We are an industrial fire-protection contractor and build our own field equipment. We need a tracked firefighting robot with a water monitor, so that crews can stay back from tank, tunnel and warehouse fires.

1. We will build 60 a year in our own sheet-metal and machine shop. We have no press tools or moulds, and two fitters assemble each machine.
2. The monitor delivers 2000 l/min at 10 bar at the nozzle, as a straight jet or as fog. The water side is rated for 16 bar.
3. Supply comes through 65 mm Machino hoses, two or just one. A crew can take water off through a 50 mm Machino outlet.
4. The monitor turns through 300 degrees and aims from 30 degrees below level to 70 above. It holds its aim without power and can be aimed by hand.
5. At full flow in any direction the robot must not tip, or slide on dry paving.
6. It drives at 5 km/h, climbs 30 degrees with the water equipment on board, turns on the spot on concrete and clears objects 50 mm high.
7. The water equipment comes off as one unit. The deck, 1200 x 800 mm to suit our pallet loads, then carries 600 kg on level ground.
8. Ready to travel, it measures at most 1400 x 950 x 1050 mm (length, width, height) and weighs at most 550 kg dry.
9. It drives for two hours on a charge. Electrics are to IP54, and it works in radiant heat and falling water.
10. It can pull itself or debris with 6 kN over 10 m. With a dead battery it can still be towed.
11. One operator works it by radio and sees where the jet lands. A stop button or a lost link halts the drives.

**Design reasoning**

**What the jet and the slope demand**

At 10 bar water leaves at √(2 × 10⁶ / 1000) = 44.7 m/s. With 33.3 kg/s that makes 1.49 kN of thrust, so I use 1.5 kN. The jet's axis is 701 mm above the floor. Fired level to the side, it tips with 1.5 × 0.701 = 1.05 kN·m. A robot of 535 kg, balanced about its middle, resists with 5.25 kN × 0.37 m = 1.94 kN·m at the belt's outer edge. Ahead, dipped by the full 30 degrees, is worse, because the thrust also lifts the front, 1.005 m from the belts' rear end: 1.5 × (0.701 × cos 30° + 1.005 × sin 30°) = 1.66 kN·m, against 5.25 × 0.47 = 2.47. The factor is then about 1.5.

A slope of 30 degrees at 535 kg takes 2.62 kN, or 165 N·m a side on the sprocket's 126 mm radius. Rolling drag adds about 29. Turning on the spot with a friction of 0.7 takes 0.7 × 5.25 kN × 0.9 m / 4 / 0.56 m × 0.126 m = 186 N·m a side, or about 219 with rolling drag.

**Monitor at the front, gun folded back**

With the monitor in the middle, a gun lowered by 30 degrees has its mouth 459 mm above the floor, and its sleeve touches the plate under it. No pipe or cover could stand there. I put the pan axis 395 mm ahead of the middle. Ahead, the gun dips freely. For travel it lies back over the hood, inside the deck's length.

This has two costs. Over the rear the gun can't dip. Fired sideways, the thrust also tries to swing the front round.

**A narrow hull between two belts**

The deck's 800 mm leaves room for two bought rubber belts, 180 wide and 560 between centres, with a hull 340 wide between them. Wheels would scrub less in a turn, but the belts spread 535 kg over 2 × 180 × 900 mm, which is 16 kPa.

The hull is welded mostly from laser-cut S355, with 5 mm sides and a 4 mm folded floor. The battery lies low in the middle, the drives are at the rear, and the winch has a wet bay of its own in front of a bulkhead.

Each track beam has two 8 mm cheeks and bolts to the hull at four bosses. A diaphragm in line with one boss helps to take the beam's twist. There are no springs: at walking pace I accept the harder ride. One screw pushes both ends of the idler's axle through a fork. The idler goes 36 mm back, so that the belt's horns pass over it.

**Drives that fit side by side**

Motor, brake and encoder are 243 mm long, so two sets can't lie end to end across 330 mm. They lie lengthwise, each with a right-angle reducer of 35.5:1. The motor's 6.4 N·m gives 211 N·m at 93% efficiency, and 14 N·m gives 462 at peak. At 118 rpm, 11 teeth of 72 mm give 5.6 km/h.

Two taper roller bearings in a separate housing carry the shaft, so belt tension bypasses the gears. The belt's middle lies 6 mm outside the outer bearing. The 16 N·m brake makes 568 N·m at the sprocket, so the reducer's rating of 500 sets the holding limit. A socket in the rear wall releases both brakes from an outside 24 V supply, for towing by two eyes in the hull's sides.

**One swivel, used twice**

Pan and tilt share housing, lid, worm, wheel and bearings. A spur gear would need a brake to hold its aim. A single-start worm of module 1.5 on a 30 mm pitch diameter has a lead angle of 2.9 degrees and holds by itself. The motor gives 4 N·m × 72 × about 0.35 = 100 N·m, at 10 degrees a second.

The gun's elbow swings back so that the jet passes through both axes. The motors then work against weight and seal friction, and not against thrust. The pan's upper bearing carries most with the gun dipped by 30 degrees: 1.5 kN × (156 × cos 30° + 140 × sin 30°) / 30 = 10.3 kN, against 12 kN static. The lower one then carries 9.0 kN, and at 16 bar also 5.3 kN of water pressure along the axis, where it is rated for 28. Together that is about its limit, with the gun's weight, which helps, left out. A pressure surge would pass it, so a stronger bearing has to be chosen, which may widen the swivel. A hand crank fits an 8 mm square on each worm.

**Nozzle and waterway**

The slot between barrel and baffle measures 3.9 mm square to the flow, at a mean diameter of 63 mm: 773 mm². Without losses that passes 2070 l/min at 10 bar. A sleeve, moved 25 mm by a self-locking actuator, turns fog into a jet.

Feed pipes are DN65 in 304. The Y inlet has a hinged clapper that closes the unused coupling when one hose is fed. The swivels' 54 mm bore keeps the bearings small, but water runs there at 14.6 m/s. One velocity head is 1.1 bar, so the pump must supply more than 10 bar.

Six holes of 2.5 mm on a mast wet hood and tracks with about 55 l/min.

**A module on a pallet frame**

Aluminium tubes make the deck. With 600 kg on the ends of the two bearers, each end carries 1.48 kN, 152 mm outside its bolt. That gives about 35 MPa at the drilled section. Below it, the hull rim's 6 mm tab takes the load 48 mm outside the wall: at most 237 MPa on its 50 mm width, in S355.

An 8 mm plate carries pipes, hood and monitor. Four pins and spring plungers lock it to the deck, and one plug at the rear connects it.

**Shapes for 60 a year**

Laser cutting, folding and welding make hull, beams, hood and covers, with no tools to pay back. Round pieces are turned, and the swivel housings are milled from block. Only the Y inlet, the waterway and the gun elbow are sand cast, because their curved passages need cores. Their sealing faces are machined.

Belts, reducers, motors, battery, winch, worm wheels, valves, couplings and lamps are bought.

**Cables, stop and sight**

The 51.2 V battery feeds the inverters through fuse, isolator and contactor. Two stop loops run through a button on the hull and one on the hood, and through the radio's stop relays. The monitor's harness winds on a drum round the pan axis, and a spring retractor takes up the slack. The gun's leads cross the tilt axis in slack bights. The camera looks 10 degrees below the barrel, where a jet raised by about 10 degrees lands on level ground.

**Assembly and service**

The hull is welded and coated first. Winch, track units, drives and belts follow, then electrics, lid and deck. The module is built on a bench: pipes, hood, monitor. Ballast and side plates come off without freeing a wheel. Winch and converter fuses are changed from outside.

**Check against the brief**

- Volume and shop: no press tools are needed; the three sand castings need patterns, and come from a foundry. Whether two fitters manage 60 a year isn't shown; their hours for each robot have to be worked out.
- Flow: 2070 l/min at 10 bar without losses, so the slot may lose only 3%; to be tested, with the inlet pressure. If it loses more, the baffle has to be set further out on its threaded stem.
- 16 bar: missed, as a pressure surge would pass the pan's lower bearing. A stronger one has to be chosen and the swivel drawn round it; then to be tested.
- One or two hoses, 50 mm outlet: provided; how tightly the clapper seals is to be tested.
- Turn: met, 330 degrees.
- Tilt: -30 to +80 degrees ahead. Missed toward the rear: the hood limits the dip there, and straight back the gun must stay about 6 degrees up. There the jet must also pass over the spray mast, which takes about 18 degrees. The controller has yet to be programmed to keep gun and jet out of this zone. Will you accept turning the whole robot to aim low behind it?
- Holding and hand aiming: met at rest, as the worm's 2.9 degrees lie under the friction angle, about 5 degrees for greased bronze on steel; creep under the jet's vibration is to be tested. By hand, 4 N·m at the crank's 74 mm takes 54 N, plus the motor's drag.
- Tipping: met by calculation on level ground, factor about 1.5, if the mass is centred; the centre of gravity is to be measured. A dip of 40 degrees would tip with 1.77 kN·m, so the tilt's lower stop stands at 30, which makes 1.66. Without ballast the robot would weigh 499 kg, and the factor would be 1.4. So a 20 mm steel plate of 18 kg hangs outside each side plate and brings the robot to 535 kg: dipped 30 degrees to the side, 5.25 × 0.37 / (1.5 × (0.701 × cos 30° + 0.51 × sin 30°)) gives the customary 1.5.
- Sliding: square to the side the tracks need a grip of about 0.5, an estimate still to be tested. On wet grass the crew should point the robot at the fire.
- Speed: met on level ground, 5.6 km/h at the motors' limit of 4200 rpm.
- Climb: 165 + 29 = 194 N·m of 211 a side; drag and grip to be tested.
- Turning on the spot: just over the rating even without payload, 219 N·m of 211, which is short-time duty; to be tested. With 600 kg it takes about 430 N·m of the 462 at peak; as the friction is a guess, that turn must be tried too.
- Objects: met, 63 mm under the winch's bolt heads.
- One unit: provided, on a deck of 1200 x 800 mm; four plungers and one plug free it. How its roughly 100 kg are lifted has to be worked out.
- Payload: to be tested. Bearers and rim carry it by calculation if the load is stiff and stands on the bearers; spread along the side rails alone, it would make rails 20 mm high sag by about 25 mm. Pallet runners rest there, so the rails are 40 mm high: 25 mm × 1.45 cm⁴ / 8.14 cm⁴ = 4.5 mm. The 5 mm hull wall under each rim tab takes the tab's bending too: 340 MPa if only 50 mm of wall helped. So a rib, 8 mm thick and 12 deep, runs 112 mm down the inside of the wall at each tab, which makes 71 N·m / 0.55 cm³ = 129 MPa. Below it at most 162/274 = 0.59 of the bending is left, even if the floor holds the wall only like a hinge: 340 × 0.59 = 201 MPa, in S355. The track beam's stress is estimated at 105 MPa and is to be tested.
- Size: met, about 1240 x 844 x 940 mm over tow eyes, plunger knobs and camera.
- Mass: the budget of 470 kg is passed. The pieces add up to about 535, 36 of them ballast, only 15 under the limit; to be weighed.
- Two hours: about 2.4 kWh of 4.3, with a drag of a tenth of the weight; to be tested.
- IP54 and heat: to be tested.
- Pull: met for pulling itself, 430 N·m / 59 mm = 7.3 kN on a full drum, with 12 m of rope. Missed for debris unless the robot is anchored by its tow eyes: on its tracks alone it slides at about 0.7 × 5.25 = 3.7 kN. Anchoring takes a sling for both eyes, rated for the winch's 11 kN, which isn't in the model yet. Is anchoring the robot acceptable to you?
- Towing: met up to 5.6 km/h, where the motors reach 4200 rpm, if 24 V and 2.5 A from outside are at hand to release the brakes.
- Radio, sight and stop: provided; link loss to be tested. Sight isn't shown for a high aim: raised by 30 degrees, the jet lands about 20 degrees below the camera's axis, so a camera with enough field of view has to be chosen.

Several plugs on the two circuit boards are alike in size, and a swapped lead could defeat a stop or a brake. So each plug is keyed to its own socket, and leads are still checked before first power.

The model that follows doesn't have the stronger swivel bearing yet, and this holds up its release.

design.py (build123d, millimetres) builds the pieces and their assembly, and ends with product, the parts list, where each made piece names the folder of its shop programs. Its other words: bodies: what moves as one, the first standing still; joins: how the copies of a body hold; joints: a tree, each at 0 in the pose drawn; stops: copies that meet at the end of a range; couples: gears, screws, belts and cables; rolls: how it runs on the floor; cables: drawn only; order: each copy with the way it comes from, and how far; show: about six seconds of the product at work; along: threaded on before the wire is fixed; carries: the load of its use; yearly: how many are made in a year; spec: the ratings, loads, sizes and flows of such a product; drives: what moves each axis; tools: tool points with their payload. Part 1 of 6:

FILE: design.py
"""Tracked firefighting robot: a battery carrier in pallet format with a water monitor module. The front is toward -y."""

import math
from contextlib import contextmanager
from functools import partial

from build123d import *


SIDES = {"right": -1, "left": 1}
X, Y, Z = Vector(1, 0, 0), Vector(0, 1, 0), Vector(0, 0, 1)
PITCH = {3: 0.5, 4: 0.7, 5: 0.8, 6: 1, 8: 1.25, 10: 1.5, 12: 1.75, 16: 2}  # ISO metric coarse
CLEARANCE = {3: 3.4, 4: 4.5, 5: 5.5, 6: 6.6, 8: 9, 10: 11, 12: 13.5, 16: 18}  # ISO 273 medium
G_QUARTER, G_HALF, G_ONE_HALF, G_TWO_HALF = (13.157, 1.337), (20.955, 1.814), (47.803, 2.309), (75.184, 2.309)  # ISO 228: diameter, pitch

# Hull
HULL_HALF, HULL_WALL, FLOOR_T = 170, 5, 4
HULL_IN = HULL_HALF - HULL_WALL
FLOOR_Z, HULL_TOP, HULL_FRONT, HULL_REAR = 70, 344, -520, 580
FLOOR_TOP = FLOOR_Z + FLOOR_T
RIM_T, RIM_HALF, HATCH_HALF, HATCH_Y = 6, 196, 150, (-280, 562)
WALL_RIB = (8, 12, 112)  # thickness, depth, length; it hides under the rim's inner edge
RIM_TOP = HULL_TOP + RIM_T
GASKET_T, LID_GAP, LID_T, LID_LAP = 5, 3.5, 4, 40  # spacers keep the gap, so the closed-cell EPDM foam gives 30%
LID_TOP = RIM_TOP + LID_GAP + LID_T
LID_SCREWS = [(s * 184, y) for s in (-1, 1) for y in range(-300, 600, 178)] + [(x, y) for x in (-60, 60) for y in (-308, 590)]
BULKHEAD_Y, CROSS_Y, CROSS_TOP = -296, 96, 245
BATTERY, BATTERY_Y, BATTERY_RAIL = (290, 310, 250), -95, (40, 15)
BATTERY_BOLTS = [(x, BATTERY_Y + y) for x in (-110, 110) for y in (-170, 170)]
PANEL_Z, TOW_EYE = 300, (HULL_REAR + 22, 160, 24)  # the switches in the rear wall; y, z and hole of the tow eyes
FUSE_Z, FUSE_DEPTH, PLUG_DEPTH, PLUG_UP, PLUG_L, PLUG_D = 262, 44, 24, 19, 48, 24  # the fuses' holders and the angled module plug
PANEL = {"Isolator": (-110, PANEL_Z, 25.3), "Stop button": (-40, PANEL_Z, 22.3), "Charge socket": (20, PANEL_Z, 32.3), "Vent": (62, PANEL_Z, 12.3), "Aerial": (130, 258, 10.3),
         "Cable gland": (130, PANEL_Z, 20.3), "Module plug": (14, 250, 25.3), "Brake socket": (-32, 246, 20.3),
         "Winch fuse": (-76, FUSE_Z, 25.3), "Converter fuse": (-142, FUSE_Z, 25.3)}  # x, z, hole

# Nose
CHEEK_T, NOSE_T, NOSE_LEAN, NOSE_FOOT, NOSE_HIGH = 5, 3, 12, (-538, 108), 196
CHEEK_SCREWS, NOSE_SCREWS = [(-506, 130), (-506, 300)], (105, 172)
NOSE_BAR, NOSE_BAR_AT, NOSE_BAR_HOLES = (60, 20), (-552, 320), (-18, 18)
GUIDE_T, GUIDE_UP, GUIDE_HALF, GUIDE_BOLT, ROPE_UP = 2.5, 62, 20, -26, 10
HAWSE_BEAM, HAWSE_GAP, HAWSE_HOLE, HAWSE_HEAD, HAWSE_BORE, HAWSE_MOUTHS = (50, 30), 0.5, 25, (34, 38), 12, (10, 5)  # the beam's height and depth; the mouths' radii
WINCH_Y, WINCH_BED, WINCH_UP, WINCH_BOLTS = -376, (40, 25), 74, [(x, y) for x in (-32, 32) for y in (-38, 38)]
ROPE_D, ROPE_R, DRUM_HALF, DRUM_FLANGE = 5, 59, 15, 140  # a narrow, deep drum: the rope lies within 5 degrees of the hawse
WINCH_AT, BAY_DRAINS = (WINCH_Y, FLOOR_TOP + WINCH_BED[1] + WINCH_UP), [(x, WINCH_Y + y) for x in (-130, 130) for y in (-65, 0, 67)]

# Running gear: rubber track 180 x 72 x 36
TRACK_X, TRACK_W, LINK, LINKS, TEETH = 280, 180, 72, 36, 11
TRACK_R, RIM_R, CARCASS_R = 155, 118, 138
CORD_R, WHEELBASE = TEETH * LINK / (2 * math.pi), (LINKS - TEETH) * LINK / 2
SPROCKET_Y = 470
IDLER_Y = SPROCKET_Y - WHEELBASE
ROAD_R, ROAD_Y = 65, [258 - k * 236 for k in range(3)]
ROAD_Z = TRACK_R - RIM_R + ROAD_R
WHEEL_HALF, WHEEL_GAP, DISC_T, TOOTH_T = 56, 34, 15, 20
BEAM_T, WEB_T, BEAM_HALF, BEAM_TOP, BEAM_LOW, BEAM_Y, BEAM_WEB_Y = 8, 6, 67, 240, 75, (-470, 325), -290
RAIL_SCREWS, IDLER_BACK, IDLER_ON, COLLAR_D = (-240, 10, 260), 36, 14, 24  # drawn back, the idler lets the track's horns pass over its discs
FORK_Y, FORK_BAR, FORK_ARM, FORK_PLAY, TENSION_LUG_Y, TENSION_LUG = -131.5, (25, 30), (32, 6), 0.2, -60, (20, 150)
BEAM_BOSSES = [(290, 205), (160, 110), (TENSION_LUG_Y, 100), (-268, 205)]
SKIRT_T, SKIRT_X, SKIRT_Y, SKIRT_Z, SKIRT_BOLTS = 4, 370, (-475, 305), (70, 232), [224 - k * 236 for k in range(3)]
BALLAST_T, BALLAST_TOP = 20, 220
HUB_FACE, HUB_CIRCLE, HUB_SPIGOT, DRUM = 338, 100, 64, (139.7, 6, 113)
IDLER_CIRCLE, IDLER_SEAT, IDLER_HUB = 88, 64, 104
HOUSING_D, HOUSING_CIRCLE, HOUSING_SPIGOT, HOUSING_FLANGE, HOUSING_END, HOUSING_GROOVE = 142, 112, 80, 14, 287, (131, 4, 2.4)
CONE_IN, CONE_OUT, SEAL_X, SHAFT_KEYS = 172, 274, 277, ((35, 122, 63), (38, 316, 50))
DRIVE_RATIO, MOTOR_X, MOTOR_OFF, MOTOR_L, MOTOR_BOLTS, BRAKE_CIRCLE, BRAKE_L = 35.5, 90, 80, 170, 110, 112, 49

# Electrics on their plate: centre and turn, length, width, height
TRAY_T, TRAY_POSTS = 5, [(s * MOTOR_X, SPROCKET_Y + y) for s in (-1, 1) for y in (-30, 30)]
TRAY_TOP, TRAY_FRONT_SCREWS = CROSS_TOP + TRAY_T, [(-100, CROSS_Y + 22), (100, CROSS_Y + 22)]
UNITS = {"Inverter": ([(-72, 372, 180), (72, 372)], (136, 110, 60)), "Converter": ([(-72, 266)], (136, 80, 45)), "Contactor": ([(-98, 172)], (84, 54, 70)),
         "Main fuse": ([(-8, 172)], (84, 30, 34)), "Winch relay": ([(92, 165)], (90, 56, 50)), "Radio receiver": ([(0, 470)], (130, 70, 36))}
STUDS, RIBS = {"Inverter": 5, "Contactor": 2, "Main fuse": 2, "Winch relay": 4}, {"Inverter": 3, "Converter": 2}
BOARD, BOARD_HOLES, BOARD_POST, VEHICLE_BOARD_AT = (130, 90, 1.6), [(x, y) for x in (-59, 59) for y in (-39, 39)], 10, (72, 264)
VEHICLE_PLUGS = {"supply": (-48, -34), "contactor": (-32, -34), "right brake": (-19, -34), "left brake": (-6, -34), "winch": (10, -34), "front lamps": (28, -34), "battery": (45, -34),
                 "stop": (-47, 34), "module": (-29, 34), "radio": (-6.5, 34), "right inverter": (11, 34), "left inverter": (26, 34), "rear lamps": (43, 34)}
MONITOR_PLUGS = {"harness": (-35, 30), "supply": (3, 30), "stop": (22, 30), "sensor": (35, 30), "video": (47, 30)}
BULKHEAD_GLANDS = [(136, z) for z in (305, 265, 225, 185)]

# Deck and module plate
DECK_L, DECK_W, DECK_TOP, RAIL, CORNER, CORNER_LOW = 1200, 800, 405, (30, 20, 3), 80, 60
SIDE_RAIL = (30, 40, 3)  # pallet runners rest on it
BEARER, BEARER_Y, BEARER_BOLT_X = (60, 40, 4), (-480, 470), 218
LOCK_IN, LOCK_Z, LOCK_HOLE_D, LOCK_PIN_D, LOCK_SET_BACK, LOCK_NECK = 40, 362, 20, 19, 10, 10
MODULE_KEY = (BEARER_BOLT_X, BEARER_Y[1])  # a screw's head under the plate finds this hole in the bearer only one way round
PLATE_T, PLATE_IN = 8, 9
PLATE_TOP = DECK_TOP + PLATE_T

# Hood
HOOD_T, HOOD_BEND, SEAM = 2, 3, 1
HOOD_FOOT = PLATE_TOP + HOOD_T
HOOD_HALF, HOOD_LEAN, HOOD_FRONT, HOOD_FLANGE, HOOD_TOP, TOWER_HALF = 350, 17, -560, 28, 694, 140
LIP, LOW_SLOPE, KNEE_Y, HIGH_SLOPE, SHOULDER_Y, TOWER_Y = (-548, 440), 15, -85, 34, 70, (293, 550)
TAIL, CHEEK_FOOT_Y = (590, 590), (-15, 185)
WELL_BACK, WELL_BACK_FOOT, WELL_SIDE, STEP, STEP_FOOT, WELL_FALL = (175, -48), -68, (260, -170), (197, -497, 493), (205, -515), 3
HOOD_SCREWS = {"top": [(28, -577), (275, -577)], "side": [(375, -566), (371, -467), (368, -70)], "tower": [(158, 460)]}
STRAP_T, SEAM_SCREW_X, HANDLE_SPAN, HANDLE_STRAP_T, HANDLE_AT, REAR_HANDLE_Y = 6, 15, 116, 12, (314, -474), 528
DOOR = [(18, 22), (196, 22), (312, 266), (135, 248), (-25, 148)]  # on the cheek: along its foot, and up
HINGES, LATCH = (26, 108), (255, 215)
HOOD_STOP, LEAD_PLUG = (90, 385), (96, 470)  # the stop button on the tower, and the module lead's plug in its rear wall
LEAD_GUARD, LEAD_GUARD_Z, LEAD_GUARD_FOOT, LEAD_GUARD_SCREWS = (44, 34, 2), (335, 422, 495), 18, [(x, z) for x in (-32, 32) for z in (434, 483)]  # inside the line of tracks and tow eyes

# Pipework, DN65 and DN40 with short-radius elbows
FEED, BRANCH, FEED_Z, BRANCH_Z = (76.1, 2.6, 63.5), (48.3, 2.6, 38.1), 408, 490  # outside, wall, elbow's radius
INLET_AT, INLET_TURN, INLET_SPLAY, INLET_NECK, INLET_CIRCLE, INLET_POSTS = (-280, 369), -40, 26, 126, 120, 164
INLET_Z, INLET_ANGLES, INLET_PLUG, PIVOT_HALF, INLET_CREST = FEED_Z + FEED[2] + 10, (60, 120, -60, -120), (-42, 58), 50, (134, 26)
CLAPPER_D, CLAPPER_T, CLAPPER_TAIL, CLAPPER_PIN, COUPLING_THREAD = 68, 10, 20, (6, 60, 19.3), 26.5  # the pin's size and its far end
FACING_T, FACING_SQUEEZE, FACING_WASHER = 3, 0.4, (6.4, 50, 1.5)  # the clapper's rubber faces
PIVOT_Z = (INLET_NECK - COUPLING_THREAD - CLAPPER_T / 2 - FACING_T + FACING_SQUEEZE) / math.cos(math.radians(INLET_SPLAY))
BRANCH_Y, MAST_Y, SENSOR_Y, MAST_TOP, OUTLET_X = (240, 540), 470, 60, 760, -196
DRAIN_X, DRAIN_ANGLE, STAY_X, STAY_SCREWS = -90, 50, -125, [(35, -34), (35, 34)]
OUTLET_VALVE = {"thread": G_ONE_HALF, "through": 40, "length": 97, "deep": 19, "flats": 55, "ball": 56, "stem": 12, "high": 76, "reach": 150}
MAST_VALVE = {"thread": G_HALF, "through": 15, "length": 55, "deep": 13, "flats": 26, "ball": 21, "stem": 8, "high": 44, "reach": 92}
FLANGE_D, FLANGE_CIRCLE, FLANGE_ANGLES, FLANGE_WINDOW = 185, 145, (45, 135, 225, 315), 67  # DIN 2633 DN65 PN16, four M16 from below
FLANGE_TOP = FEED_Z + FEED[2] + 18
REGISTER, FLANGE_GROOVE = (110, 4), (72, 4, 2.3)  # the flange's recess, as EN 1092-1 form F, and the O-ring's groove in its floor
PEDESTAL_T, PEDESTAL_BOLTS = 5, [(x, y) for x in (-128, 128) for y in (-40, 40)]
HARNESS_D, BUSH_UP, FAIRLEAD_Y, HARNESS_CLIP = 12, 18.5, -210, (2, 19, 5)  # the clips' band, leg and screw
WRAP_ROOT, WRAP_LIP, WRAP_FLOOR, WRAP_GROOVE, WRAP_CIRCLE, WRAP_NOTCH, WRAP_END = 194, 218, 4, 14, 135, (-16, 9), 12  # the harness drum; the notch and the wrap's end in degrees
HARNESS_X, PULLEY_R, PULLEY_Y, RETRACTOR_X = (WRAP_ROOT + HARNESS_D) / 2, 8 * HARNESS_D, 344, 48
STAND_T, STAND_X, STAND_Y, STAND_FOOT, STAND_CLIPS = 3, (-124, 34, 72), (-30, 20, 396), 26, (-12, 1)
STAND_SCREWS = [(STAND_X[0] - 15, -5), (STAND_X[2] + 15, -5), (STAND_X[2] + 15, 250)]
BOX_GLANDS, BOX_GLAND_Z = (-54, -18, 18, 54), 32
CONTROL_BOX_AT, CONTROL_BOX, VIDEO_AT, VIDEO = (152, -245), (170, 110, 55), (215, -40), (120, 70, 35)

# Monitor
PAN_Y, PAN_POSE, TILT_POSE, SWIVEL_Z, PAN_RANGE, TILT_RANGE = -395, -13, 8, 528, (-330, 0), (-30, 80)
TILT_Y, TILT_Z, SWIVEL_X = 140, 701, 25
BORE, PIPE_D, SWIVEL_D, SPIGOT_D = 54, 72, 146, 70
HOUSING_H, LID_H, WORM_Z, CAVITY_D, TUNNEL_X = 60, 80, 32, 120, 96
MODULE, WORM_TEETH, WORM_D, WHEEL_W = 1.5, 72, 30, 20  # a lead angle under 3 degrees, which locks
HELIX = math.degrees(math.asin(MODULE / WORM_D))
WORM_LEAD, WHEEL_D = math.pi * MODULE / math.cos(math.radians(HELIX)), MODULE * WORM_TEETH / math.cos(math.radians(HELIX))
WORM_X, WORM_SEAT, GLAND_L = (WHEEL_D + WORM_D) / 2, 50, 10
STOP_CIRCLE, STOP_FROM, STOP_GROOVE, SPIGOT_TOP = 104, 105, (14, 7), -2  # screws' heads on the spigot's flange run in a groove of the housing
LID_CIRCLE, LID_ANGLES, CAST_FLANGE = 133, (55, 90, 125, -55, -90, -125), 12
GEARBOX, GEARBOX_BOLTS, CAP_T, COVER_SCREWS = (56, 54), 42, 4, [(0, 21), (-21, 0), (0, -21)]
DRAFT = 1.2  # sand castings
ELBOW_FACE, ELBOW_R, ELBOW_SWING, ELBOW_OUT, ELBOW_FLANGE, ELBOW_CIRCLE, ELBOW_ANGLES = 12, 40, 28, 150, 122, 106, (60, 120, -60, -120)
BARREL_D, BARREL_FLANGE, BARREL_CIRCLE, BARREL_L, NOZZLE_BORE, NOZZLE_GAP, STEM_L = 75.2, 110, 94, 322, 50, 4.5, 340  # the gap is set for 2000 l/min at 10 bar
SLEEVE_Y, SLEEVE_L, SLEEVE_D, SLEEVE_CIRCLE, STROKE, ACTUATOR_Z = 235, 250, 112, 90, 25, -80
SLEEVE_BORE, FOG_ANGLE, GUIDE_RING, GUIDE_RINGS, STEM_GUIDE_AT, STEM_GUIDE_T = 75.8, 40, (72.8, 6.3), (118, 282), 270, 4
YOKE_T, YOKE_Y = 8, ELBOW_OUT + 10
ARM_X, ARM_Z, ARM_Y, ARM, ARM_BOLTS, LAMP_Y, ROOF_BOLTS = 148, -33, (170, 500), (30, 38, 3), (194, 222), 430, (464, 488)
ARM_HOLE_X = ARM_X - 4
COVER_T, COVER_BEND = 2, 2
ROOF_T, ROOF_HALF, ROOF_FRONT, ROOF_PITCH, CAMERA_Y, DOME_AT, ROOF_CLIP_AT = 3, 205, (535, 110), 14, 485, (-120, 478), (-98, 400)
ROOF_LIP, SHIELD, SHIELD_Y, SHIELD_FOOT = 15, (64, 62, 2), (-36, 44), 17  # the roof's rear flanges; the camera's bracket
CAMERA_BODY, CAMERA_PIVOT, CAMERA_DIP, CAMERA_SET, CAMERA_LOCK = (59.8, 50, 36), (8, 30.5), 10, (0, 15), 16  # it looks below the barrel, where the jet lands, and is set between these angles
GUARD_X, GUARD_Y, GUARD_Z, GUARD_TOP, GUARD_SCREWS = -120, (-72, 110), (534, 672), 738, [(y, z) for y in (-12, 42) for z in (SWIVEL_Z + 12, SWIVEL_Z + 52)]
PAN_COVER_Y, TILT_COVER_Z, CRANK_AT, CRANK_STUB, COVER_PLUG = -169, 833, (36, -22), (21, 25, 32), (48, 805)
JUNCTION_SCREWS, JUNCTION_X, JUNCTION_Y, JUNCTION_Z, SOCKET_L = [(98, 550), (98, 590)], -70, (112, 162), (534, 610), 12


# ---------------------------------------------------------------- Helpers

def tan(angle):
    return math.tan(math.radians(angle))


def polar(d, angle):
    return d / 2 * math.cos(math.radians(angle)), d / 2 * math.sin(math.radians(angle))


def at(origin, z=Z, x=None):
    """A place whose z axis points along z."""
    z = Vector(z).normalized()
    return Plane(origin=origin, z_dir=z, x_dir=x or (Y if abs(z.X) > 0.999 else X - z * z.X)).location


def grid(points, z=0, way=Z):
    return [at((x, y, z), way) for x, y in points]


def ring(d, angles, z=0, way=Z):
    """Places on a bolt circle: so many evenly spaced, or at these angles."""
    return grid([polar(d, a) for a in (range(0, 360, 360 // angles) if isinstance(angles, int) else angles)], z, way)


def square(side, z=0, way=Z):
    return grid([(x * side / 2, y * side / 2) for x in (-1, 1) for y in (-1, 1)], z, way)


def within(place, places, lift=0):
    return [place * p * Pos(0, 0, lift) for p in places]


def lifted(places, lift):
    return within(Location(), places, lift)


def behind(places, depth):
    """The same places, facing the other way from the far side of a wall."""
    return [p * Pos(0, 0, -depth) * Rot(180, 0, 0) for p in places]


def outline(points, radius=0, plane=Plane.XY):
    """A polygon, its corners rounded."""
    face = Face(Wire.make_polygon([(x, y, 0) for x, y in points]))
    face = face if face.normal_at().Z > 0 else Face(Wire.make_polygon([(x, y, 0) for x, y in points[::-1]]))
    return plane.location * (face.fillet_2d(radius, face.vertices()) if radius else face)


def section(*points):
    """Half section of a round piece: (diameter, z), or (diameter, z, chamfer)."""
    corners, flat = [], [Vector(p[0] / 2, p[1]) for p in points]
    for k, (p, here) in enumerate(zip(points, flat)):
        corners += [here + (other - here).normalized() * p[2] for other in (flat[k - 1], flat[(k + 1) % len(flat)])] if len(p) > 2 else [here]
    return Face(Wire.make_polygon([(c.X, 0, c.Y) for c in corners]))


def mirrored(*half):
    """A half section that is the same on both sides of z = 0."""
    return section(*half, *[(p[0], -p[1], *p[2:]) for p in half[::-1]])


def block(x, y, z, mode=Mode.ADD):
    """A box between two values on each axis."""
    with Locations((sum(x) / 2, sum(y) / 2, sum(z) / 2)):
        Box(abs(x[1] - x[0]), abs(y[1] - y[0]), abs(z[1] - z[0]), mode=mode)


def boss(places, d, length, mode=Mode.ADD):
    with Locations(*places):
        Cylinder(d / 2, length, align=(Align.CENTER, Align.CENTER, Align.MIN), mode=mode)


def bore(places, d, depth):
    boss(lifted(places, -depth), d, depth, Mode.SUBTRACT)


def tap(places, d, depth, pitch=None):
    """Blind threads, with the tap drill's run-out below them."""
    pitch = pitch or PITCH[d]
    bore(places, d, depth)
    bore(places, round(d - pitch, 1), depth + 3 * pitch)


def countersink(places, d, depth):
    with Locations(*places):
        CounterSinkHole(CLEARANCE[d] / 2, 1.12 * d, depth, 90)


def keyway(place, width, length, depth):
    with BuildSketch(Plane(place)) as slot:
        SlotOverall(length, width)
    extrude(slot.sketch, -depth, mode=Mode.SUBTRACT)


def heading(place, way):
    return (place * Pos(Vector(way))).position - place.position


def threads(places, d, depth, pitch=None, male=False):
    return [{"male": male, "d": d, "pitch": pitch or PITCH[d], "from": tuple(p.position), "to": tuple((p * Pos(0, 0, -depth)).position)} for p in places]


def pipe(path, d):
    """A round bar along a row of lines and arcs."""
    return Solid.sweep(Face(Wire.make_circle(d / 2, Plane(origin=path @ 0, z_dir=path % 0))), path)


def drafted(place, d, low, high, pull):
    """A cast disc that stands across the parting; its faces lean by the draft."""
    r, lean = d / 2 + 1, (d / 2 + 1) * tan(DRAFT) / 2
    wedge = outline([(-r, low + lean), (0, low - lean), (r, low + lean), (r, high - lean), (0, high + lean), (-r, high - lean)], plane=Plane(place.position, pull, pull.cross(heading(place, Z))))
    with BuildPart() as disc:
        extrude(wedge, r, both=True)
        with Locations(place):
            Cylinder(d / 2, 400, mode=Mode.INTERSECT)
    return disc.part


def cast_flange(place, d, t, pull):
    """Machined on its face, as cast on its back."""
    return split(drafted(place, d, -3, t, pull), Plane(place))


def route(radius, *points):
    """Straight runs through the points, joined by bends."""
    points, edges = [Vector(p) for p in points], []
    start = points[0]
    for a, b, c in zip(points, points[1:], points[2:]):
        way_in, way_out = (b - a).normalized(), (c - b).normalized()
        back = radius * tan(way_in.get_angle(way_out) / 2)
        if (b - way_in * back - start).length > 1e-6:
            edges.append(Edge.make_line(start, b - way_in * back))
        edges.append(Edge.make_tangent_arc(b - way_in * back, way_in, start := b + way_out * back))
    return Wire(edges + ([Edge.make_line(start, points[-1])] if (points[-1] - start).length > 1e-6 else []))


def sides_of(facet):
    return list(zip(facet, facet[1:] + facet[:1]))


def normal_of(facet):
    return sum((Vector(a).cross(Vector(b)) for a, b in sides_of(facet)), Vector()).normalized()


def wound(facets, out):
    """The facets, all anticlockwise from outside; the first one looks toward out."""
    done = {0: facets[0] if normal_of(facets[0]).dot(out) > 0 else facets[0][::-1]}
    while len(done) < len(facets):
        known = {side for f in done.values() for side in sides_of(f)}
        k = next(k for k, f in enumerate(facets) if k not in done and known & {*sides_of(f), *sides_of(f[::-1])})
        done[k] = facets[k][::-1] if known & set(sides_of(facets[k])) else facets[k]
    return [done[k] for k in range(len(facets))]


def folded(t, r, out, facets, beside=(), corner=3, seam=0.2, relief=0):
    """Folded sheet from its outer facets. Each is bent off the first earlier facet that shares a side with it.
    Other shared sides, also those with the facets beside, are corner seams for welding. Two bends stop short of their corner by the relief."""
    every = wound([*facets, *beside], out)
    owner = {side: k for k, f in enumerate(every) for side in sides_of(f)}
    parent = [min((owner[b, a] for a, b in sides_of(f) if (b, a) in owner), default=0) for f in every[:len(facets)]]
    solids, bends = [], {}
    for k, facet in enumerate(every[:len(facets)]):
        normal, lines = normal_of(facet), []
        for a, b in sides_of(facet):
            other, way, back = owner.get((b, a)), (Vector(b) - Vector(a)).normalized(), 0
            bent = other is not None and other < len(facets) and parent[max(k, other)] == min(k, other)
            angle = 0 if other is None else math.degrees(math.atan2(normal.cross(normal_of(every[other])).dot(way), normal.dot(normal_of(every[other]))))
            if other is not None:
                back = (r * bent + t * (angle > 0)) * tan(abs(angle) / 2) + (0 if bent else seam if other < len(facets) else 0.03)
            lines.append((Vector(a), way, normal.cross(way) * back, other, angle if bent else None))
        ends = []
        for (_, way0, in0, _, bend0), (a, way1, in1, _, bend1) in zip(lines[-1:] + lines, lines):
            cross, shift = way0.cross(way1).dot(normal), (in1 - in0).cross(way1).dot(normal)
            ends.append([a + in0 + way0 * (shift / cross)] if abs(shift) < 8 * abs(cross) - 1e-6 or way0.dot(way1) < 0.9 else [a + in0, a + in1])
            if relief and bend0 and bend1:
                ends[-1] = [ends[-1][0] - way0 * relief, ends[-1][-1] + way1 * relief]
        points = [p for pair in ends for p in (pair if (pair[0] - pair[-1]).length > 1e-4 else pair[:1])]
        face = Face(Wire.make_polygon(points))
        free = [pair[0] for pair, before, after in zip(ends, lines[-1:] + lines, lines) if before[3] is None and after[3] is None]
        if corner and free:
            face = face.fillet_2d(corner, [v for v in face.vertices() if any((Vector(v) - p).length < 1e-4 for p in free)])
        solids.append(Solid.extrude(face, normal * -t))
        for i, (a, way, _, other, angle) in enumerate(lines):
            if angle is not None:
                bends.setdefault(max(k, other), []).append((ends[i][-1], ends[(i + 1) % len(ends)][0], way, normal, angle))
    for (p, q, way, normal, angle), (u, v, *_) in bends.values():
        p, q = p + way * max(0, (v - p).dot(way)), q + way * min(0, (u - q).dot(way))
        edge = Face(Wire.make_polygon([p, q, q - normal * t, p - normal * t]))
        solids.append(Solid.revolve(edge, abs(angle), Axis(p - normal * (r + t), way) if angle > 0 else Axis(p + normal * r, -way)))
    return solids[0].fuse(*solids[1:], tol=1e-4).clean()


def strip(profile, x0, x1):
    """The facets of a sheet with one profile (y, z) from x0 to x1."""
    return [[(x0, *a), (x1, *a), (x1, *b), (x0, *b)] for a, b in zip(profile, profile[1:])]


def other_hand(part):
    with BuildPart() as hand:
        add(part)
        mirror(about=Plane.YZ, mode=Mode.REPLACE)
    return hand.part


# ---------------------------------------------------------------- Standard parts

CAP_HEAD = {3: (5.5, 2.5), 4: (7, 3), 5: (8.5, 4), 6: (10, 5), 8: (13, 6), 10: (16, 8), 12: (18, 10), 16: (24, 14)}  # head, key
BUTTON_HEAD = {3: (5.7, 1.65, 2), 4: (7.6, 2.2, 2.5), 5: (9.5, 2.75, 3), 6: (10.5, 3.3, 4), 8: (14, 4.4, 5)}  # head, height, key
HEXAGON = {4: (7, 2.8, 3.2), 5: (8, 3.5, 4.7), 6: (10, 4, 5.2), 8: (13, 5.3, 6.8), 10: (16, 6.4, 8.4), 12: (18, 7.5, 10.8), 16: (24, 10, 14.8)}  # flats, head, nut
LOCK_NUT, CLINCH_HOLE = {4: 5, 5: 6.2, 6: 7, 8: 9.2, 10: 11.4}, 8.7  # height with the nylon ring; the hole for a clinch nut M6
WASHER, BONDED_SEAL = {4: (4.3, 9, 0.8), 6: (6.4, 12, 1.6), 12: (13, 24, 2.5), 16: (17, 30, 3)}, {10: (10.7, 16, 1.5), 12: (12.7, 18, 1.5)}


def hexagon(flats, z, height, mode=Mode.ADD):
    extrude(outline([polar(flats / math.cos(math.pi / 6), a) for a in range(0, 360, 60)], plane=Plane.XY.offset(z)), height, mode=mode)


def shank(d, length):
    return [(d, -length + d / 10), (0.8 * d, -length), (0, -length)]


def make_cap_screw(d, length):
    head, key = CAP_HEAD[d]
    with BuildPart() as part:
        revolve(section((0, d), (head, d, d / 10), (head, 0), (d, 0), *shank(d, length)), Axis.Z)
        hexagon(key, d / 2, d, Mode.SUBTRACT)
    return part.part


def make_button_screw(d, length):
    head, high, key = BUTTON_HEAD[d]
    with BuildPart() as part:
        with BuildSketch(Plane.XZ):
            with BuildLine():
                Polyline((head / 2, high / 7), (head / 2, 0), (d / 2, 0), *[(w / 2, z) for w, z in shank(d, length)], (0, high), (head / 4, high))
                RadiusArc((head / 4, high), (head / 2, high / 7), head / 1.5)
            make_face()
        revolve(axis=Axis.Z)
        hexagon(key, high / 3, high, Mode.SUBTRACT)
    return part.part


def make_countersunk_screw(d, length):
    with BuildPart() as part:
        revolve(section((0, 0), (2.24 * d, 0), (d, -0.62 * d), *shank(d, length)), Axis.Z)
        hexagon(round(d * 0.63), -0.4 * d, d, Mode.SUBTRACT)
    return part.part


def make_hexagon_bolt(d, length):
    with BuildPart() as part:
        revolve(section((0, 0), (d, 0), *shank(d, length)), Axis.Z)
        hexagon(HEXAGON[d][0], 0, HEXAGON[d][1])
    return part.part


def make_set_screw(d, length):
    with BuildPart() as part:
        revolve(section((0, 0), (d, 0, d / 10), *shank(d, length)), Axis.Z)
        hexagon(d / 2, -d / 2, d, Mode.SUBTRACT)
    return part.part


def make_nut(d):
    with BuildPart() as part:
        hexagon(HEXAGON[d][0], 0, HEXAGON[d][2])
        Hole(d / 2)
    return part.part


def make_lock_nut(d):
    flats, _, high = HEXAGON[d]
    with BuildPart() as part:
        hexagon(flats, 0, high)
        revolve(section((0, high), (0.94 * flats, high), (0.8 * flats, LOCK_NUT[d]), (0, LOCK_NUT[d])), Axis.Z)
        Hole(d / 2)
    return part.part


def make_clinch_nut():
    with BuildPart() as part:
        revolve(section((6, -0.9), (CLINCH_HOLE, -0.9), (CLINCH_HOLE, 0), (11, 0), (11, 4), (6, 4)), Axis.Z)
    return part.part


def make_sleeve(inside, outside, length):
    """Washers, spacers, standoffs and lengths of tube."""
    with BuildPart() as part:
        with BuildSketch():
            Circle(outside / 2)
            Circle(inside / 2, mode=Mode.SUBTRACT)
        extrude(amount=length)
    return part.part


def make_o_ring(inside, cord):
    with BuildPart() as part:
        Torus((inside + cord) / 2, cord / 2)
    return part.part


def make_circlip(inside, outside, t):
    with BuildPart() as part:
        add(make_sleeve(inside, outside, t))
        block((0, outside), (-3, 3), (0, t), Mode.SUBTRACT)
    return part.part


def make_key(width, high, length):
    """DIN 6885 A."""
    with BuildPart() as part:
        with BuildSketch():
            SlotOverall(length, width)
        extrude(amount=high)
    return part.part


def make_inner_ring(d, outside, width):
    land = d + 0.32 * (outside - d)
    with BuildPart() as part:
        revolve(section((d, 0, 0.5), (land, 0), (land, width), (d, width, 0.5)), Axis.Z)
        with Locations((0, 0, width / 2)):  # the race
            Torus((d + outside) / 4, 0.14 * (outside - d) + 0.05, mode=Mode.SUBTRACT)
    return part.part


def make_outer_ring(d, outside, width):
    """With its balls and seals."""
    with BuildPart() as part:
        inner, land = d + 0.32 * (outside - d) + 0.1, outside - 0.3 * (outside - d)
        revolve(section((inner, 0.4), (land, 0.4), (land, 0), (outside, 0, 0.5), (outside, width, 0.5), (land, width), (land, width - 0.4), (inner, width - 0.4)), Axis.Z)
        with Locations((0, 0, width / 2)):
            Torus((d + outside) / 4, 0.14 * (outside - d))
    return part.part


def make_roller_inner_ring(d, outside, width):
    land = (d + outside) / 2 - 0.5
    with BuildPart() as part:
        revolve(section((d, 0, 0.5), (land, 0), (land, 0.25 * width), (land - width / 2, width / 2), (land, 0.75 * width), (land, width), (d, width, 0.5)), Axis.Z)
    return part.part


def make_roller_outer_ring(d, outside, width):
    """With its crossed rollers."""
    land = (d + outside) / 2 + 0.5
    with BuildPart() as part:
        revolve(section((land, 0), (outside, 0, 0.5), (outside, width, 0.5), (land, width), (land, 0.795 * width), (land - 0.59 * width, width / 2), (land, 0.205 * width)), Axis.Z)
    return part.part


TAPER_BORE, TAPER_D, TAPER_W, CUP_W, ROLLER, ROLLERS = 40, 68, 19, 14.5, 6.6, 22  # bearing 32008
RACE_ANGLE, ROLLER_LEAN, APEX, ROLLER_AT = 13.856, 12.358, -114.304, 126.157


def make_taper_cup():
    with BuildPart() as part:
        boss([Location()], TAPER_D, CUP_W)
        fillet(edges().filter_by(GeomType.CIRCLE).sort_by(Axis.Z)[0], 1)
        Cone(0.04 - APEX * tan(RACE_ANGLE), 0.04 + (CUP_W - APEX) * tan(RACE_ANGLE), CUP_W, align=(Align.CENTER, Align.CENTER, Align.MIN), mode=Mode.SUBTRACT)
    return part.part


def make_taper_cone():
    """With its rollers and cage."""
    half, long, low, high, rib = RACE_ANGLE - ROLLER_LEAN, 0.68 * TAPER_W, 0.13 * TAPER_W, 0.81 * TAPER_W, 0.12 * ROLLER
    r_low, r_high = ((z - APEX) * tan(ROLLER_LEAN - half) + 0.05 for z in (low, high))
    cage, flare = (TAPER_BORE + TAPER_D) / 4 + 0.2 * ROLLER, 0.41 * TAPER_W * tan(ROLLER_LEAN)
    with BuildPart() as part:
        with Locations((0, 0, (low + high) / 2)):
            Cone(cage - flare, cage + flare, 0.82 * TAPER_W)
            Cone(cage - flare - rib, cage + flare - rib, 0.82 * TAPER_W, mode=Mode.SUBTRACT)
        with PolarLocations(0, ROLLERS), Locations(Pos(0, 0, APEX) * Rot(0, ROLLER_LEAN, 0) * Pos(0, 0, ROLLER_AT)):
            Cone((ROLLER_AT - long / 2) * tan(half), (ROLLER_AT + long / 2) * tan(half), long)
        back = r_high + 0.35 * ROLLER
        revolve(outline([(TAPER_BORE / 2, 0), (r_low + rib, 0), (r_low + rib, low), (r_low, low), (r_high, high), (back, high), (back, TAPER_W), (TAPER_BORE / 2, TAPER_W)], plane=Plane.XZ), Axis.Z)
        fillet(edges().filter_by(GeomType.CIRCLE).group_by(Axis.Z)[-1].sort_by(SortBy.RADIUS)[0], 1)
    return part.part


def make_valve(thread, through, length, deep, flats, ball, stem, high, reach):
    """A ball valve's body; the pipe lies along x."""
    with BuildPart() as part:
        Cylinder(ball / 2 + 2.5, length - 2 * deep - 1, rotation=(0, 90, 0))
        chamfer(edges().filter_by(GeomType.CIRCLE), 1.5)
        for s in (-1, 1):
            with BuildSketch(Plane.YZ.offset(s * length / 2)):
                RegularPolygon(flats / 2, 6, major_radius=False)
            extrude(amount=-s * (deep + 1))
        boss([Location()], stem + 7, 0.66 * high)
        Cylinder(through / 2, length, rotation=(0, 90, 0), mode=Mode.SUBTRACT)
        bore(valve_ends(length), thread[0], deep)
        Sphere(ball / 2 + 0.15, mode=Mode.SUBTRACT)
        boss([Location()], stem + 0.2, high, Mode.SUBTRACT)
    return part.part


def valve_ends(length):
    return [at((s * length / 2, 0, 0), X * s) for s in (-1, 1)]


def make_valve_lever(thread, through, length, deep, flats, ball, stem, high, reach):
    """With its ball and stem."""
    low, thick, wide = 0.66 * high + 0.3, 0.05 * high + 0.5, 1.6 * stem + 3
    with BuildPart() as part:
        Sphere(ball / 2)
        boss([Location()], stem, low + 2 * thick + 2)
        Cylinder(through / 2, length, rotation=(0, 90, 0), mode=Mode.SUBTRACT)
        with BuildSketch(Plane.XZ):
            with BuildLine():
                lever = Polyline((-wide / 2, low + thick / 2), (wide * 0.7, low + thick / 2), (wide * 0.7 + 0.3 * high, high - thick), (reach - 1, high - thick))
            trace(lever, thick)
        extrude(amount=wide / 2, both=True)
        with BuildSketch(Plane.YZ.offset(wide * 0.7 + 0.36 * high)), Locations((0, high - thick)):  # the plastic sleeve
            RectangleRounded(wide + 3, 2 * thick, 0.9 * thick)
        extrude(amount=reach - wide * 0.7 - 0.36 * high)
        hexagon(1.6 * stem, low + thick, 0.55 * stem)
    return part.part


def make_standoff(d, length):
    with BuildPart() as part:
        hexagon(2 * d, 0, length)
        boss([Pos(0, 0, -2 * d)], d, 2 * d)
        bore([Pos(0, 0, length)], d, 2.5 * d)
    return part.part


def make_shaft_seal(d, outside, width):
    """DIN 3760 AS."""
    lip, case = d + (outside - d) / 4.5, outside - (outside - d) / 4.5
    with BuildPart() as part:
        revolve(section((d, 0), (lip, 0), (lip, width - 3), (case, width - 3), (case, 0), (outside, 0), (outside, width, 0.5), (d, width), ((d + lip) / 2, width - 3)), Axis.Z)
    return part.part


def make_p_clip(d, t, leg, screw):
    """The cable lies along y; the screw stands so far along x."""
    w = 2.4 * screw
    with BuildPart() as part:
        boss([at((0, -w / 2, d / 2 + t), Y)], d + 2 * t, w)
        block((0, leg + w / 2), (-w / 2, w / 2), (0, t))
        bore([at((0, w / 2, d / 2 + t), Y)], d, w)
        bore([Pos(leg, 0, t)], CLEARANCE[screw], t)
    return part.part


def make_dowel(d, length):
    with BuildPart() as part:
        revolve(section((0, 0), (d, 0, d / 10), (d, length, d / 10), (0, length)), Axis.Z)
    return part.part


def make_spacer(d, length):
    return make_sleeve(d + 0.4, 2 * d, length)


# ---------------------------------------------------------------- Hull and nose

def upright(x):
    """A plate that stands lengthwise: its x is the robot's y, its y the robot's z."""
    return at((x, 0, 0), X, Y)


def outward(side, x, y, z):
    return at((side * x, y, z), X * side, Y)


def across(y, x, z):
    return at((x, y, z), Y)


NOSE = at((0, *NOSE_FOOT), (0, -1, -tan(NOSE_LEAN)), X)
GUIDE = NOSE * Pos(0, GUIDE_UP, 0)
NOSE_FLANGE_HOLES = [at((s * HULL_HALF, up, -18), X * s) for s in (-1, 1) for up in NOSE_SCREWS]
NOSE_BAR_TAPS = [at((s * HULL_HALF, y, 0), X * s) for s in (-1, 1) for y in NOSE_BAR_HOLES]
HAWSE, HAWSE_BACK = GUIDE * Pos(0, ROPE_UP, GUIDE_T), GUIDE_T + NOSE_T + HAWSE_GAP + HAWSE_BEAM[1]
HAWSE_CLIP, HAWSE_END = (23.9, 31, 1.2), HAWSE_BACK + 5  # DIN 471
BEARER_BOLTS = [(s * BEARER_BOLT_X, y) for s in (-1, 1) for y in BEARER_Y]


def make_hull_side():
    """The ear at its front carries the hawse's beam; the one at its rear is a tow eye."""
    rear, (y, z, d) = HULL_REAR + 5, TOW_EYE
    nose = [(HULL_FRONT, 198), (-550, 191), (-542, 153), (HULL_FRONT, 145)]
    eye = [(rear, z - 36), (y + d, z - 14), (y + d, z + 14), (rear, z + 36)]
    with BuildPart() as part:
        extrude(outline([(rear, HULL_TOP), (HULL_FRONT, HULL_TOP), *nose, (HULL_FRONT, 92), (-484, FLOOR_Z - 5), (532, FLOOR_Z - 5), (rear, 118), *eye], 2), HULL_WALL)
        drive = Pos(SPROCKET_Y, TRACK_R, HULL_WALL)
        bore([drive], HOUSING_SPIGOT + 0.4, HULL_WALL)
        bore(within(drive, ring(HOUSING_CIRCLE, 6)), CLEARANCE[10], HULL_WALL)
        bore(grid(BEAM_BOSSES, HULL_WALL), CLEARANCE[12], HULL_WALL)
        bore(grid(CHEEK_SCREWS, HULL_WALL), CLEARANCE[8], HULL_WALL)
        bore([Pos(y, z, HULL_WALL)], d, HULL_WALL)
    return part.part


def make_hull_floor():
    with BuildPart() as part:
        add(folded(FLOOR_T, 5, -Z, strip([(-482, FLOOR_Z), (530, FLOOR_Z), (HULL_REAR, 120), (HULL_REAR, HULL_TOP)], -HULL_IN, HULL_IN)
                   + strip([(-514, 94), (-482, FLOOR_Z)], -HULL_IN, HULL_IN), corner=0))
        for x, z, d in PANEL.values():
            bore([across(HULL_REAR, x, z)], d, FLOOR_T)
        bore(within(Pos(0, WINCH_Y), grid(WINCH_BOLTS, FLOOR_TOP)), CLEARANCE[10], FLOOR_T)
        bore(grid(BAY_DRAINS, FLOOR_TOP), 8, FLOOR_T)
    return part.part


def make_winch_bed():
    """It takes the rope's pull to the hull's sides"""
    w, high = WINCH_BED
    with BuildPart() as part:
        block((-HULL_IN, HULL_IN), (-w / 2, w / 2), (0, high))
        bore(grid({(x, 0) for x, _ in WINCH_BOLTS}, high), CLEARANCE[10], high)
    return part.part


def make_bulkhead():
    """It parts the dry hull from the winch bay"""
    with BuildPart() as part:
        block((-HULL_IN, HULL_IN), (FLOOR_TOP, HULL_TOP), (0, FLOOR_T))
        bore(grid(BULKHEAD_GLANDS, FLOOR_T), 20.3, FLOOR_T)
    return part.part


def make_cross_member():
    with BuildPart() as part:
        add(folded(FLOOR_T, 5, -Y, strip([(CROSS_Y, FLOOR_TOP), (CROSS_Y, CROSS_TOP), (CROSS_Y + 36, CROSS_TOP)], -HULL_IN, HULL_IN), corner=0))
        bore(grid(TRAY_FRONT_SCREWS, CROSS_TOP), CLINCH_HOLE, FLOOR_T)
        bore([across(CROSS_Y + FLOOR_T, 0, 150)], 80, FLOOR_T)
    return part.part


def make_battery_rail():
    with BuildPart() as part:
        block((-150, 150), (-BATTERY_RAIL[0] / 2, BATTERY_RAIL[0] / 2), (0, BATTERY_RAIL[1]))
        bore(grid({(x, 0) for x, _ in BATTERY_BOLTS}, BATTERY_RAIL[1]), 8, BATTERY_RAIL[1])  # M8
    return part.part


def make_wall_rib():
    """It stiffens the hull's wall under a tab of the rim."""
    t, deep, high = WALL_RIB
    with BuildPart() as part:
        block((-deep / 2, deep / 2), (-t / 2, t / 2), (-high, 0))
    return part.part


def make_hull_rim():
    with BuildPart() as part:
        with BuildSketch():
            add(outline([(-RIM_HALF, -515), (RIM_HALF, -515), (RIM_HALF, HATCH_Y[1] + LID_LAP), (-RIM_HALF, HATCH_Y[1] + LID_LAP)]))
            with Locations(*[(0, y) for y in BEARER_Y]):
                Rectangle(2 * BEARER_BOLT_X + 40, 50)
            fillet(vertices(), 4)
            for y0, y1 in (HATCH_Y, (-490, HATCH_Y[0] - LID_LAP - 4)):
                with Locations((0, (y0 + y1) / 2)):
                    RectangleRounded(2 * HATCH_HALF + 4, y1 - y0, 8, mode=Mode.SUBTRACT)
        extrude(amount=RIM_T)
        bore(grid(LID_SCREWS, RIM_T), 6, RIM_T)  # M6
        bore(grid(BEARER_BOLTS, RIM_T), CLEARANCE[10], RIM_T)
    return part.part


def lid_blank(t, hole):
    with BuildPart() as part:
        with BuildSketch():
            with Locations((0, sum(HATCH_Y) / 2)):
                RectangleRounded(2 * RIM_HALF, HATCH_Y[1] - HATCH_Y[0] + 2 * LID_LAP, 6)
        extrude(amount=t)
        bore(grid(LID_SCREWS, t), hole, t)
    return part.part


def make_lid():
    return lid_blank(LID_T, CLEARANCE[6])


def make_lid_gasket():
    with BuildPart() as part:
        add(lid_blank(GASKET_T, WASHER[6][1] + 0.5))
        block((-HATCH_HALF - 4, HATCH_HALF + 4), HATCH_Y, (0, GASKET_T), Mode.SUBTRACT)
    return part.part


def make_nose_cheek():
    with BuildPart() as part:
        extrude(outline([(-490, 342), (-572, 342), (-592, 322), (-540, 98), (-490, 98)], 4), CHEEK_T)
        bore(grid(CHEEK_SCREWS, CHEEK_T), CLEARANCE[8], CHEEK_T)
        holes = within(NOSE, NOSE_FLANGE_HOLES[:2]) + within(Pos(0, *NOSE_BAR_AT), NOSE_BAR_TAPS[:2])
        bore(grid([(p.position.Y, p.position.Z) for p in holes], CHEEK_T), CLEARANCE[6], CHEEK_T)
    return part.part


def make_nose_plate():
    w, low = HULL_HALF, 88
    edge = [(w, 0), (w, low - 6), (w - 10, low - 6), (w - 10, low), (w, low), (w, NOSE_HIGH)]
    face = [(x, y, 0) for x, y in edge] + [(-x, y, 0) for x, y in edge[::-1]]
    flanges = [[(s * w, low, 0), (s * w, NOSE_HIGH, 0), (s * w, NOSE_HIGH, -28), (s * w, low, -28)] for s in (-1, 1)]
    with BuildPart() as part:
        add(folded(NOSE_T, 3, Z, [face, *flanges], corner=1.5))
        with BuildSketch():
            with Locations((0, NOSE_HIGH - 18)), GridLocations(67, 0, 4, 1):
                RectangleRounded(36, 22, 7)
        extrude(amount=-NOSE_T, mode=Mode.SUBTRACT)
        bore(NOSE_FLANGE_HOLES, CLINCH_HOLE, NOSE_T)
        bore(grid([(0, GUIDE_UP + GUIDE_BOLT)]), CLEARANCE[6], NOSE_T)
        bore(grid([(0, GUIDE_UP + ROPE_UP)]), HAWSE_HOLE + 2, NOSE_T)
    return part.part


def make_nose_bar():
    with BuildPart() as part:
        Box(2 * HULL_HALF, *NOSE_BAR)
        tap(NOSE_BAR_TAPS, 6, 14)
    return part.part


def make_rope_guide():
    w, high = GUIDE_HALF, 40
    cheeks = [[(s * w, -high, 0), (s * w, high, 0), (s * w, 14, 36), (s * w, -high, 36)] for s in (-1, 1)]
    with BuildPart() as part:
        add(folded(GUIDE_T, GUIDE_T, -Z, [[(-w, -high, 0), (w, -high, 0), (w, high, 0), (-w, high, 0)], *cheeks]))
        bore(grid([(0, GUIDE_BOLT)], GUIDE_T), CLEARANCE[6], GUIDE_T)
        bore(grid([(0, ROPE_UP)], GUIDE_T), HAWSE_HOLE, GUIDE_T)
    return part.part


def make_hawse_beam():
    """It takes the rope's side pull, and the hook when it comes home, to the hull's sides"""
    high, deep = HAWSE_BEAM
    with BuildPart() as part:
        block((-HULL_IN, HULL_IN), (-high / 2, high / 2), (-deep, 0))
        bore([Location()], HAWSE_HOLE, deep)
    return part.part

def rope_eye_blank():
    (d, high), shank_d, groove = HAWSE_HEAD, HAWSE_HOLE - 0.1, -HAWSE_BACK - 0.3
    return section((HAWSE_BORE, high), (d, high, 0.5), (d, 0, 2), (shank_d, 0), (shank_d, groove), (HAWSE_CLIP[0], groove), (HAWSE_CLIP[0], groove - 1.3), (shank_d, groove - 1.3),
                   (shank_d, -HAWSE_END, 0.5), (HAWSE_BORE, -HAWSE_END))


def make_rope_eye():
    """The hawse: the rope leaves over its bell mouth in any direction, and touches no cut edge."""
    with BuildPart() as part:
        revolve(rope_eye_blank(), Axis.Z)
        for end, radius in zip((-1, 0), HAWSE_MOUTHS):
            fillet(edges().filter_by(GeomType.CIRCLE).group_by(Axis.Z)[end].sort_by(SortBy.RADIUS)[0], radius)
    return part.part


WINCH_FEET, WINCH_STUDS = grid(WINCH_BOLTS, -WINCH_UP, -Z), grid([(80, 0), (102, 0)], 40)


def make_winch():
    near, far = DRUM_HALF + 5, DRUM_HALF + 29
    with BuildPart() as part:
        for s in (-1, 1):
            block((s * near, s * far), (-60, 60), (-WINCH_UP, 50))
        boss([at((far, 0, 0), X)], 84, 72)  # motor
        boss(WINCH_STUDS, 9, 12)
        boss([at((-far, 0, 0), -X)], 96, 70)  # planetary train and load brake
        boss([at((-far - 70, 0, 0), -X)], 44, 30)  # the free-spool clutch's solenoid
        boss([at((-near, y, -64), X) for y in (-53, 53)], 10, 2 * near)
        bore([at((far - 4, 0, 0), X)], 30.2, 2 * far - 8)
        tap(WINCH_FEET, 10, 18)
    return part.part


def make_winch_drum():
    with BuildPart() as part:
        revolve(mirrored((0, DRUM_HALF + 24), (30, DRUM_HALF + 24), (30, DRUM_HALF + 4.5), (DRUM_FLANGE, DRUM_HALF + 4.5), (DRUM_FLANGE, DRUM_HALF), (2 * ROPE_R - ROPE_D, DRUM_HALF)), Axis.Z)
    return part.part


def make_hook():
    with BuildPart() as part:
        add(pipe(route(15, (0, 0, -19), (0, 0, -26), (17, 0, -43), (17, 0, -65), (-17, 0, -65), (-17, 0, -46)), 14))
        boss([at((0, -7.5, -13), Y)], 26, 15)
        bore([at((0, 7.5, -12), Y)], 11, 15)
    return part.part


# ---------------------------------------------------------------- Running gear

def round_the_track(s):
    """The place on the belt's cords, s from the rear: x across, y along, z outward."""
    arc = math.pi * CORD_R
    s = (s + arc / 2) % (LINKS * LINK)
    turn, s = divmod(s, arc + WHEELBASE)
    return Rot(180 * turn, 0, 0) * Pos(0, WHEELBASE / 2 - max(0, s - arc), 0) * Rot(180 + 180 * min(s, arc) / arc, 0, 0) * Pos(0, 0, CORD_R)


def make_track():
    inner, skin, tread = RIM_R - CORD_R, CARCASS_R - CORD_R, TRACK_R - CORD_R + 1
    cleat, horn = [(-19, skin - 3), (19, skin - 3), (12, tread), (-12, tread)], [(-15, inner + 3), (15, inner + 3), (6, inner - 22), (-6, inner - 22)]
    with BuildPart() as part:
        with BuildSketch(Plane.YZ):
            SlotCenterToCenter(WHEELBASE, 2 * CARCASS_R)
            SlotCenterToCenter(WHEELBASE, 2 * RIM_R, mode=Mode.SUBTRACT)
        extrude(amount=TRACK_W / 2, both=True)
        with Locations(*[round_the_track(k * LINK) * Pos(0, 0, inner + 4) for k in range(LINKS)]):  # the sprocket's pockets
            Box(26, 44, 22, mode=Mode.SUBTRACT)
        for s in (-1, 1):  # the cleats stand staggered; the horns guide the wheels
            extrude([round_the_track((k + 0.5 + s / 4) * LINK) * outline(cleat, plane=Plane.YZ.offset(s * 4)) for k in range(LINKS)], TRACK_W / 2 - 4, dir=X * s)
            extrude([round_the_track((k + 0.5) * LINK) * outline(horn, plane=Plane.YZ.offset(s * 14)) for k in range(LINKS)], 16, dir=X * s)
        with BuildSketch(Plane.YZ):
            SlotCenterToCenter(WHEELBASE, 2 * TRACK_R)
        extrude(amount=TRACK_W, both=True, mode=Mode.INTERSECT)
    return part.part


def make_beam_cheek():
    (y0, y1), web, lug = BEAM_Y, BEAM_WEB_Y, TENSION_LUG[0] / 2 + 2
    with BuildPart() as part:
        extrude(outline([(y1, BEAM_TOP), (web, BEAM_TOP), (web - 30, 222), (y0, 195), (y0, 115), (-300, BEAM_LOW), (y1, BEAM_LOW)], 5), BEAM_T)
        bore(grid([(y, ROAD_Z) for y in ROAD_Y], BEAM_T), CLEARANCE[12], BEAM_T)
        keyway(Pos(IDLER_Y + (IDLER_BACK - IDLER_ON) / 2, TRACK_R, BEAM_T), COLLAR_D + 0.3, IDLER_BACK + IDLER_ON + COLLAR_D + 0.3, BEAM_T)
        for front, rear in ((FORK_Y - FORK_BAR[0] / 2 - IDLER_ON - 2, TENSION_LUG_Y - lug), (TENSION_LUG_Y + lug, TENSION_LUG_Y + lug + 26)):  # windows for the fork, and for a spanner on its nuts
            extrude(outline([(front, TRACK_R - 31), (rear, TRACK_R - 31), (rear, TRACK_R + 37), (front, TRACK_R + 37)], 10), BEAM_T, mode=Mode.SUBTRACT)
    return part.part


def make_beam_web():
    with BuildPart() as part:
        block((BEAM_T - BEAM_HALF, BEAM_HALF - BEAM_T), (BEAM_WEB_Y + 5, BEAM_Y[1] - 5), (-WEB_T, 0))
        bore(grid([(0, y) for y in RAIL_SCREWS]), 6, WEB_T)  # M6
    return part.part


BOSS_L = TRACK_X - BEAM_HALF - HULL_HALF


def make_beam_boss():
    with BuildPart() as part:
        revolve(section((0, 0), (36, 0, 1), (36, BOSS_L, 1), (0, BOSS_L)), Axis.Z)
        tap([Pos(0, 0, BOSS_L)], 12, 28)
    return part.part


def make_tension_lug():
    """A diaphragm across the beam, in line with a boss: it takes the beam's twist to the hull. Two nuts hold the fork's screw in it."""
    (t, high), inside, top = TENSION_LUG, BEAM_HALF - BEAM_T, BEAM_TOP - WEB_T - TRACK_R
    with BuildPart() as part:
        block((-inside, inside), (-t / 2, t / 2), (top - high, top))
        bore([across(t / 2, 0, 0)], CLEARANCE[12], t)
    return part.part


FORK_HALF, FORK_L = BEAM_HALF + FORK_PLAY, FORK_Y - IDLER_Y
FORK_TAPS = [at((s * FORK_HALF, 0, 0), X * s) for s in (-1, 1)]


def make_tension_bar():
    """With two arms it makes the fork that pushes both ends of the idler's axle."""
    with BuildPart() as part:
        Box(2 * FORK_HALF, *FORK_BAR)
        tap(FORK_TAPS, 12, 28)
        bore([across(FORK_BAR[0] / 2, 0, 0)], 12, FORK_BAR[0])  # M12
    return part.part
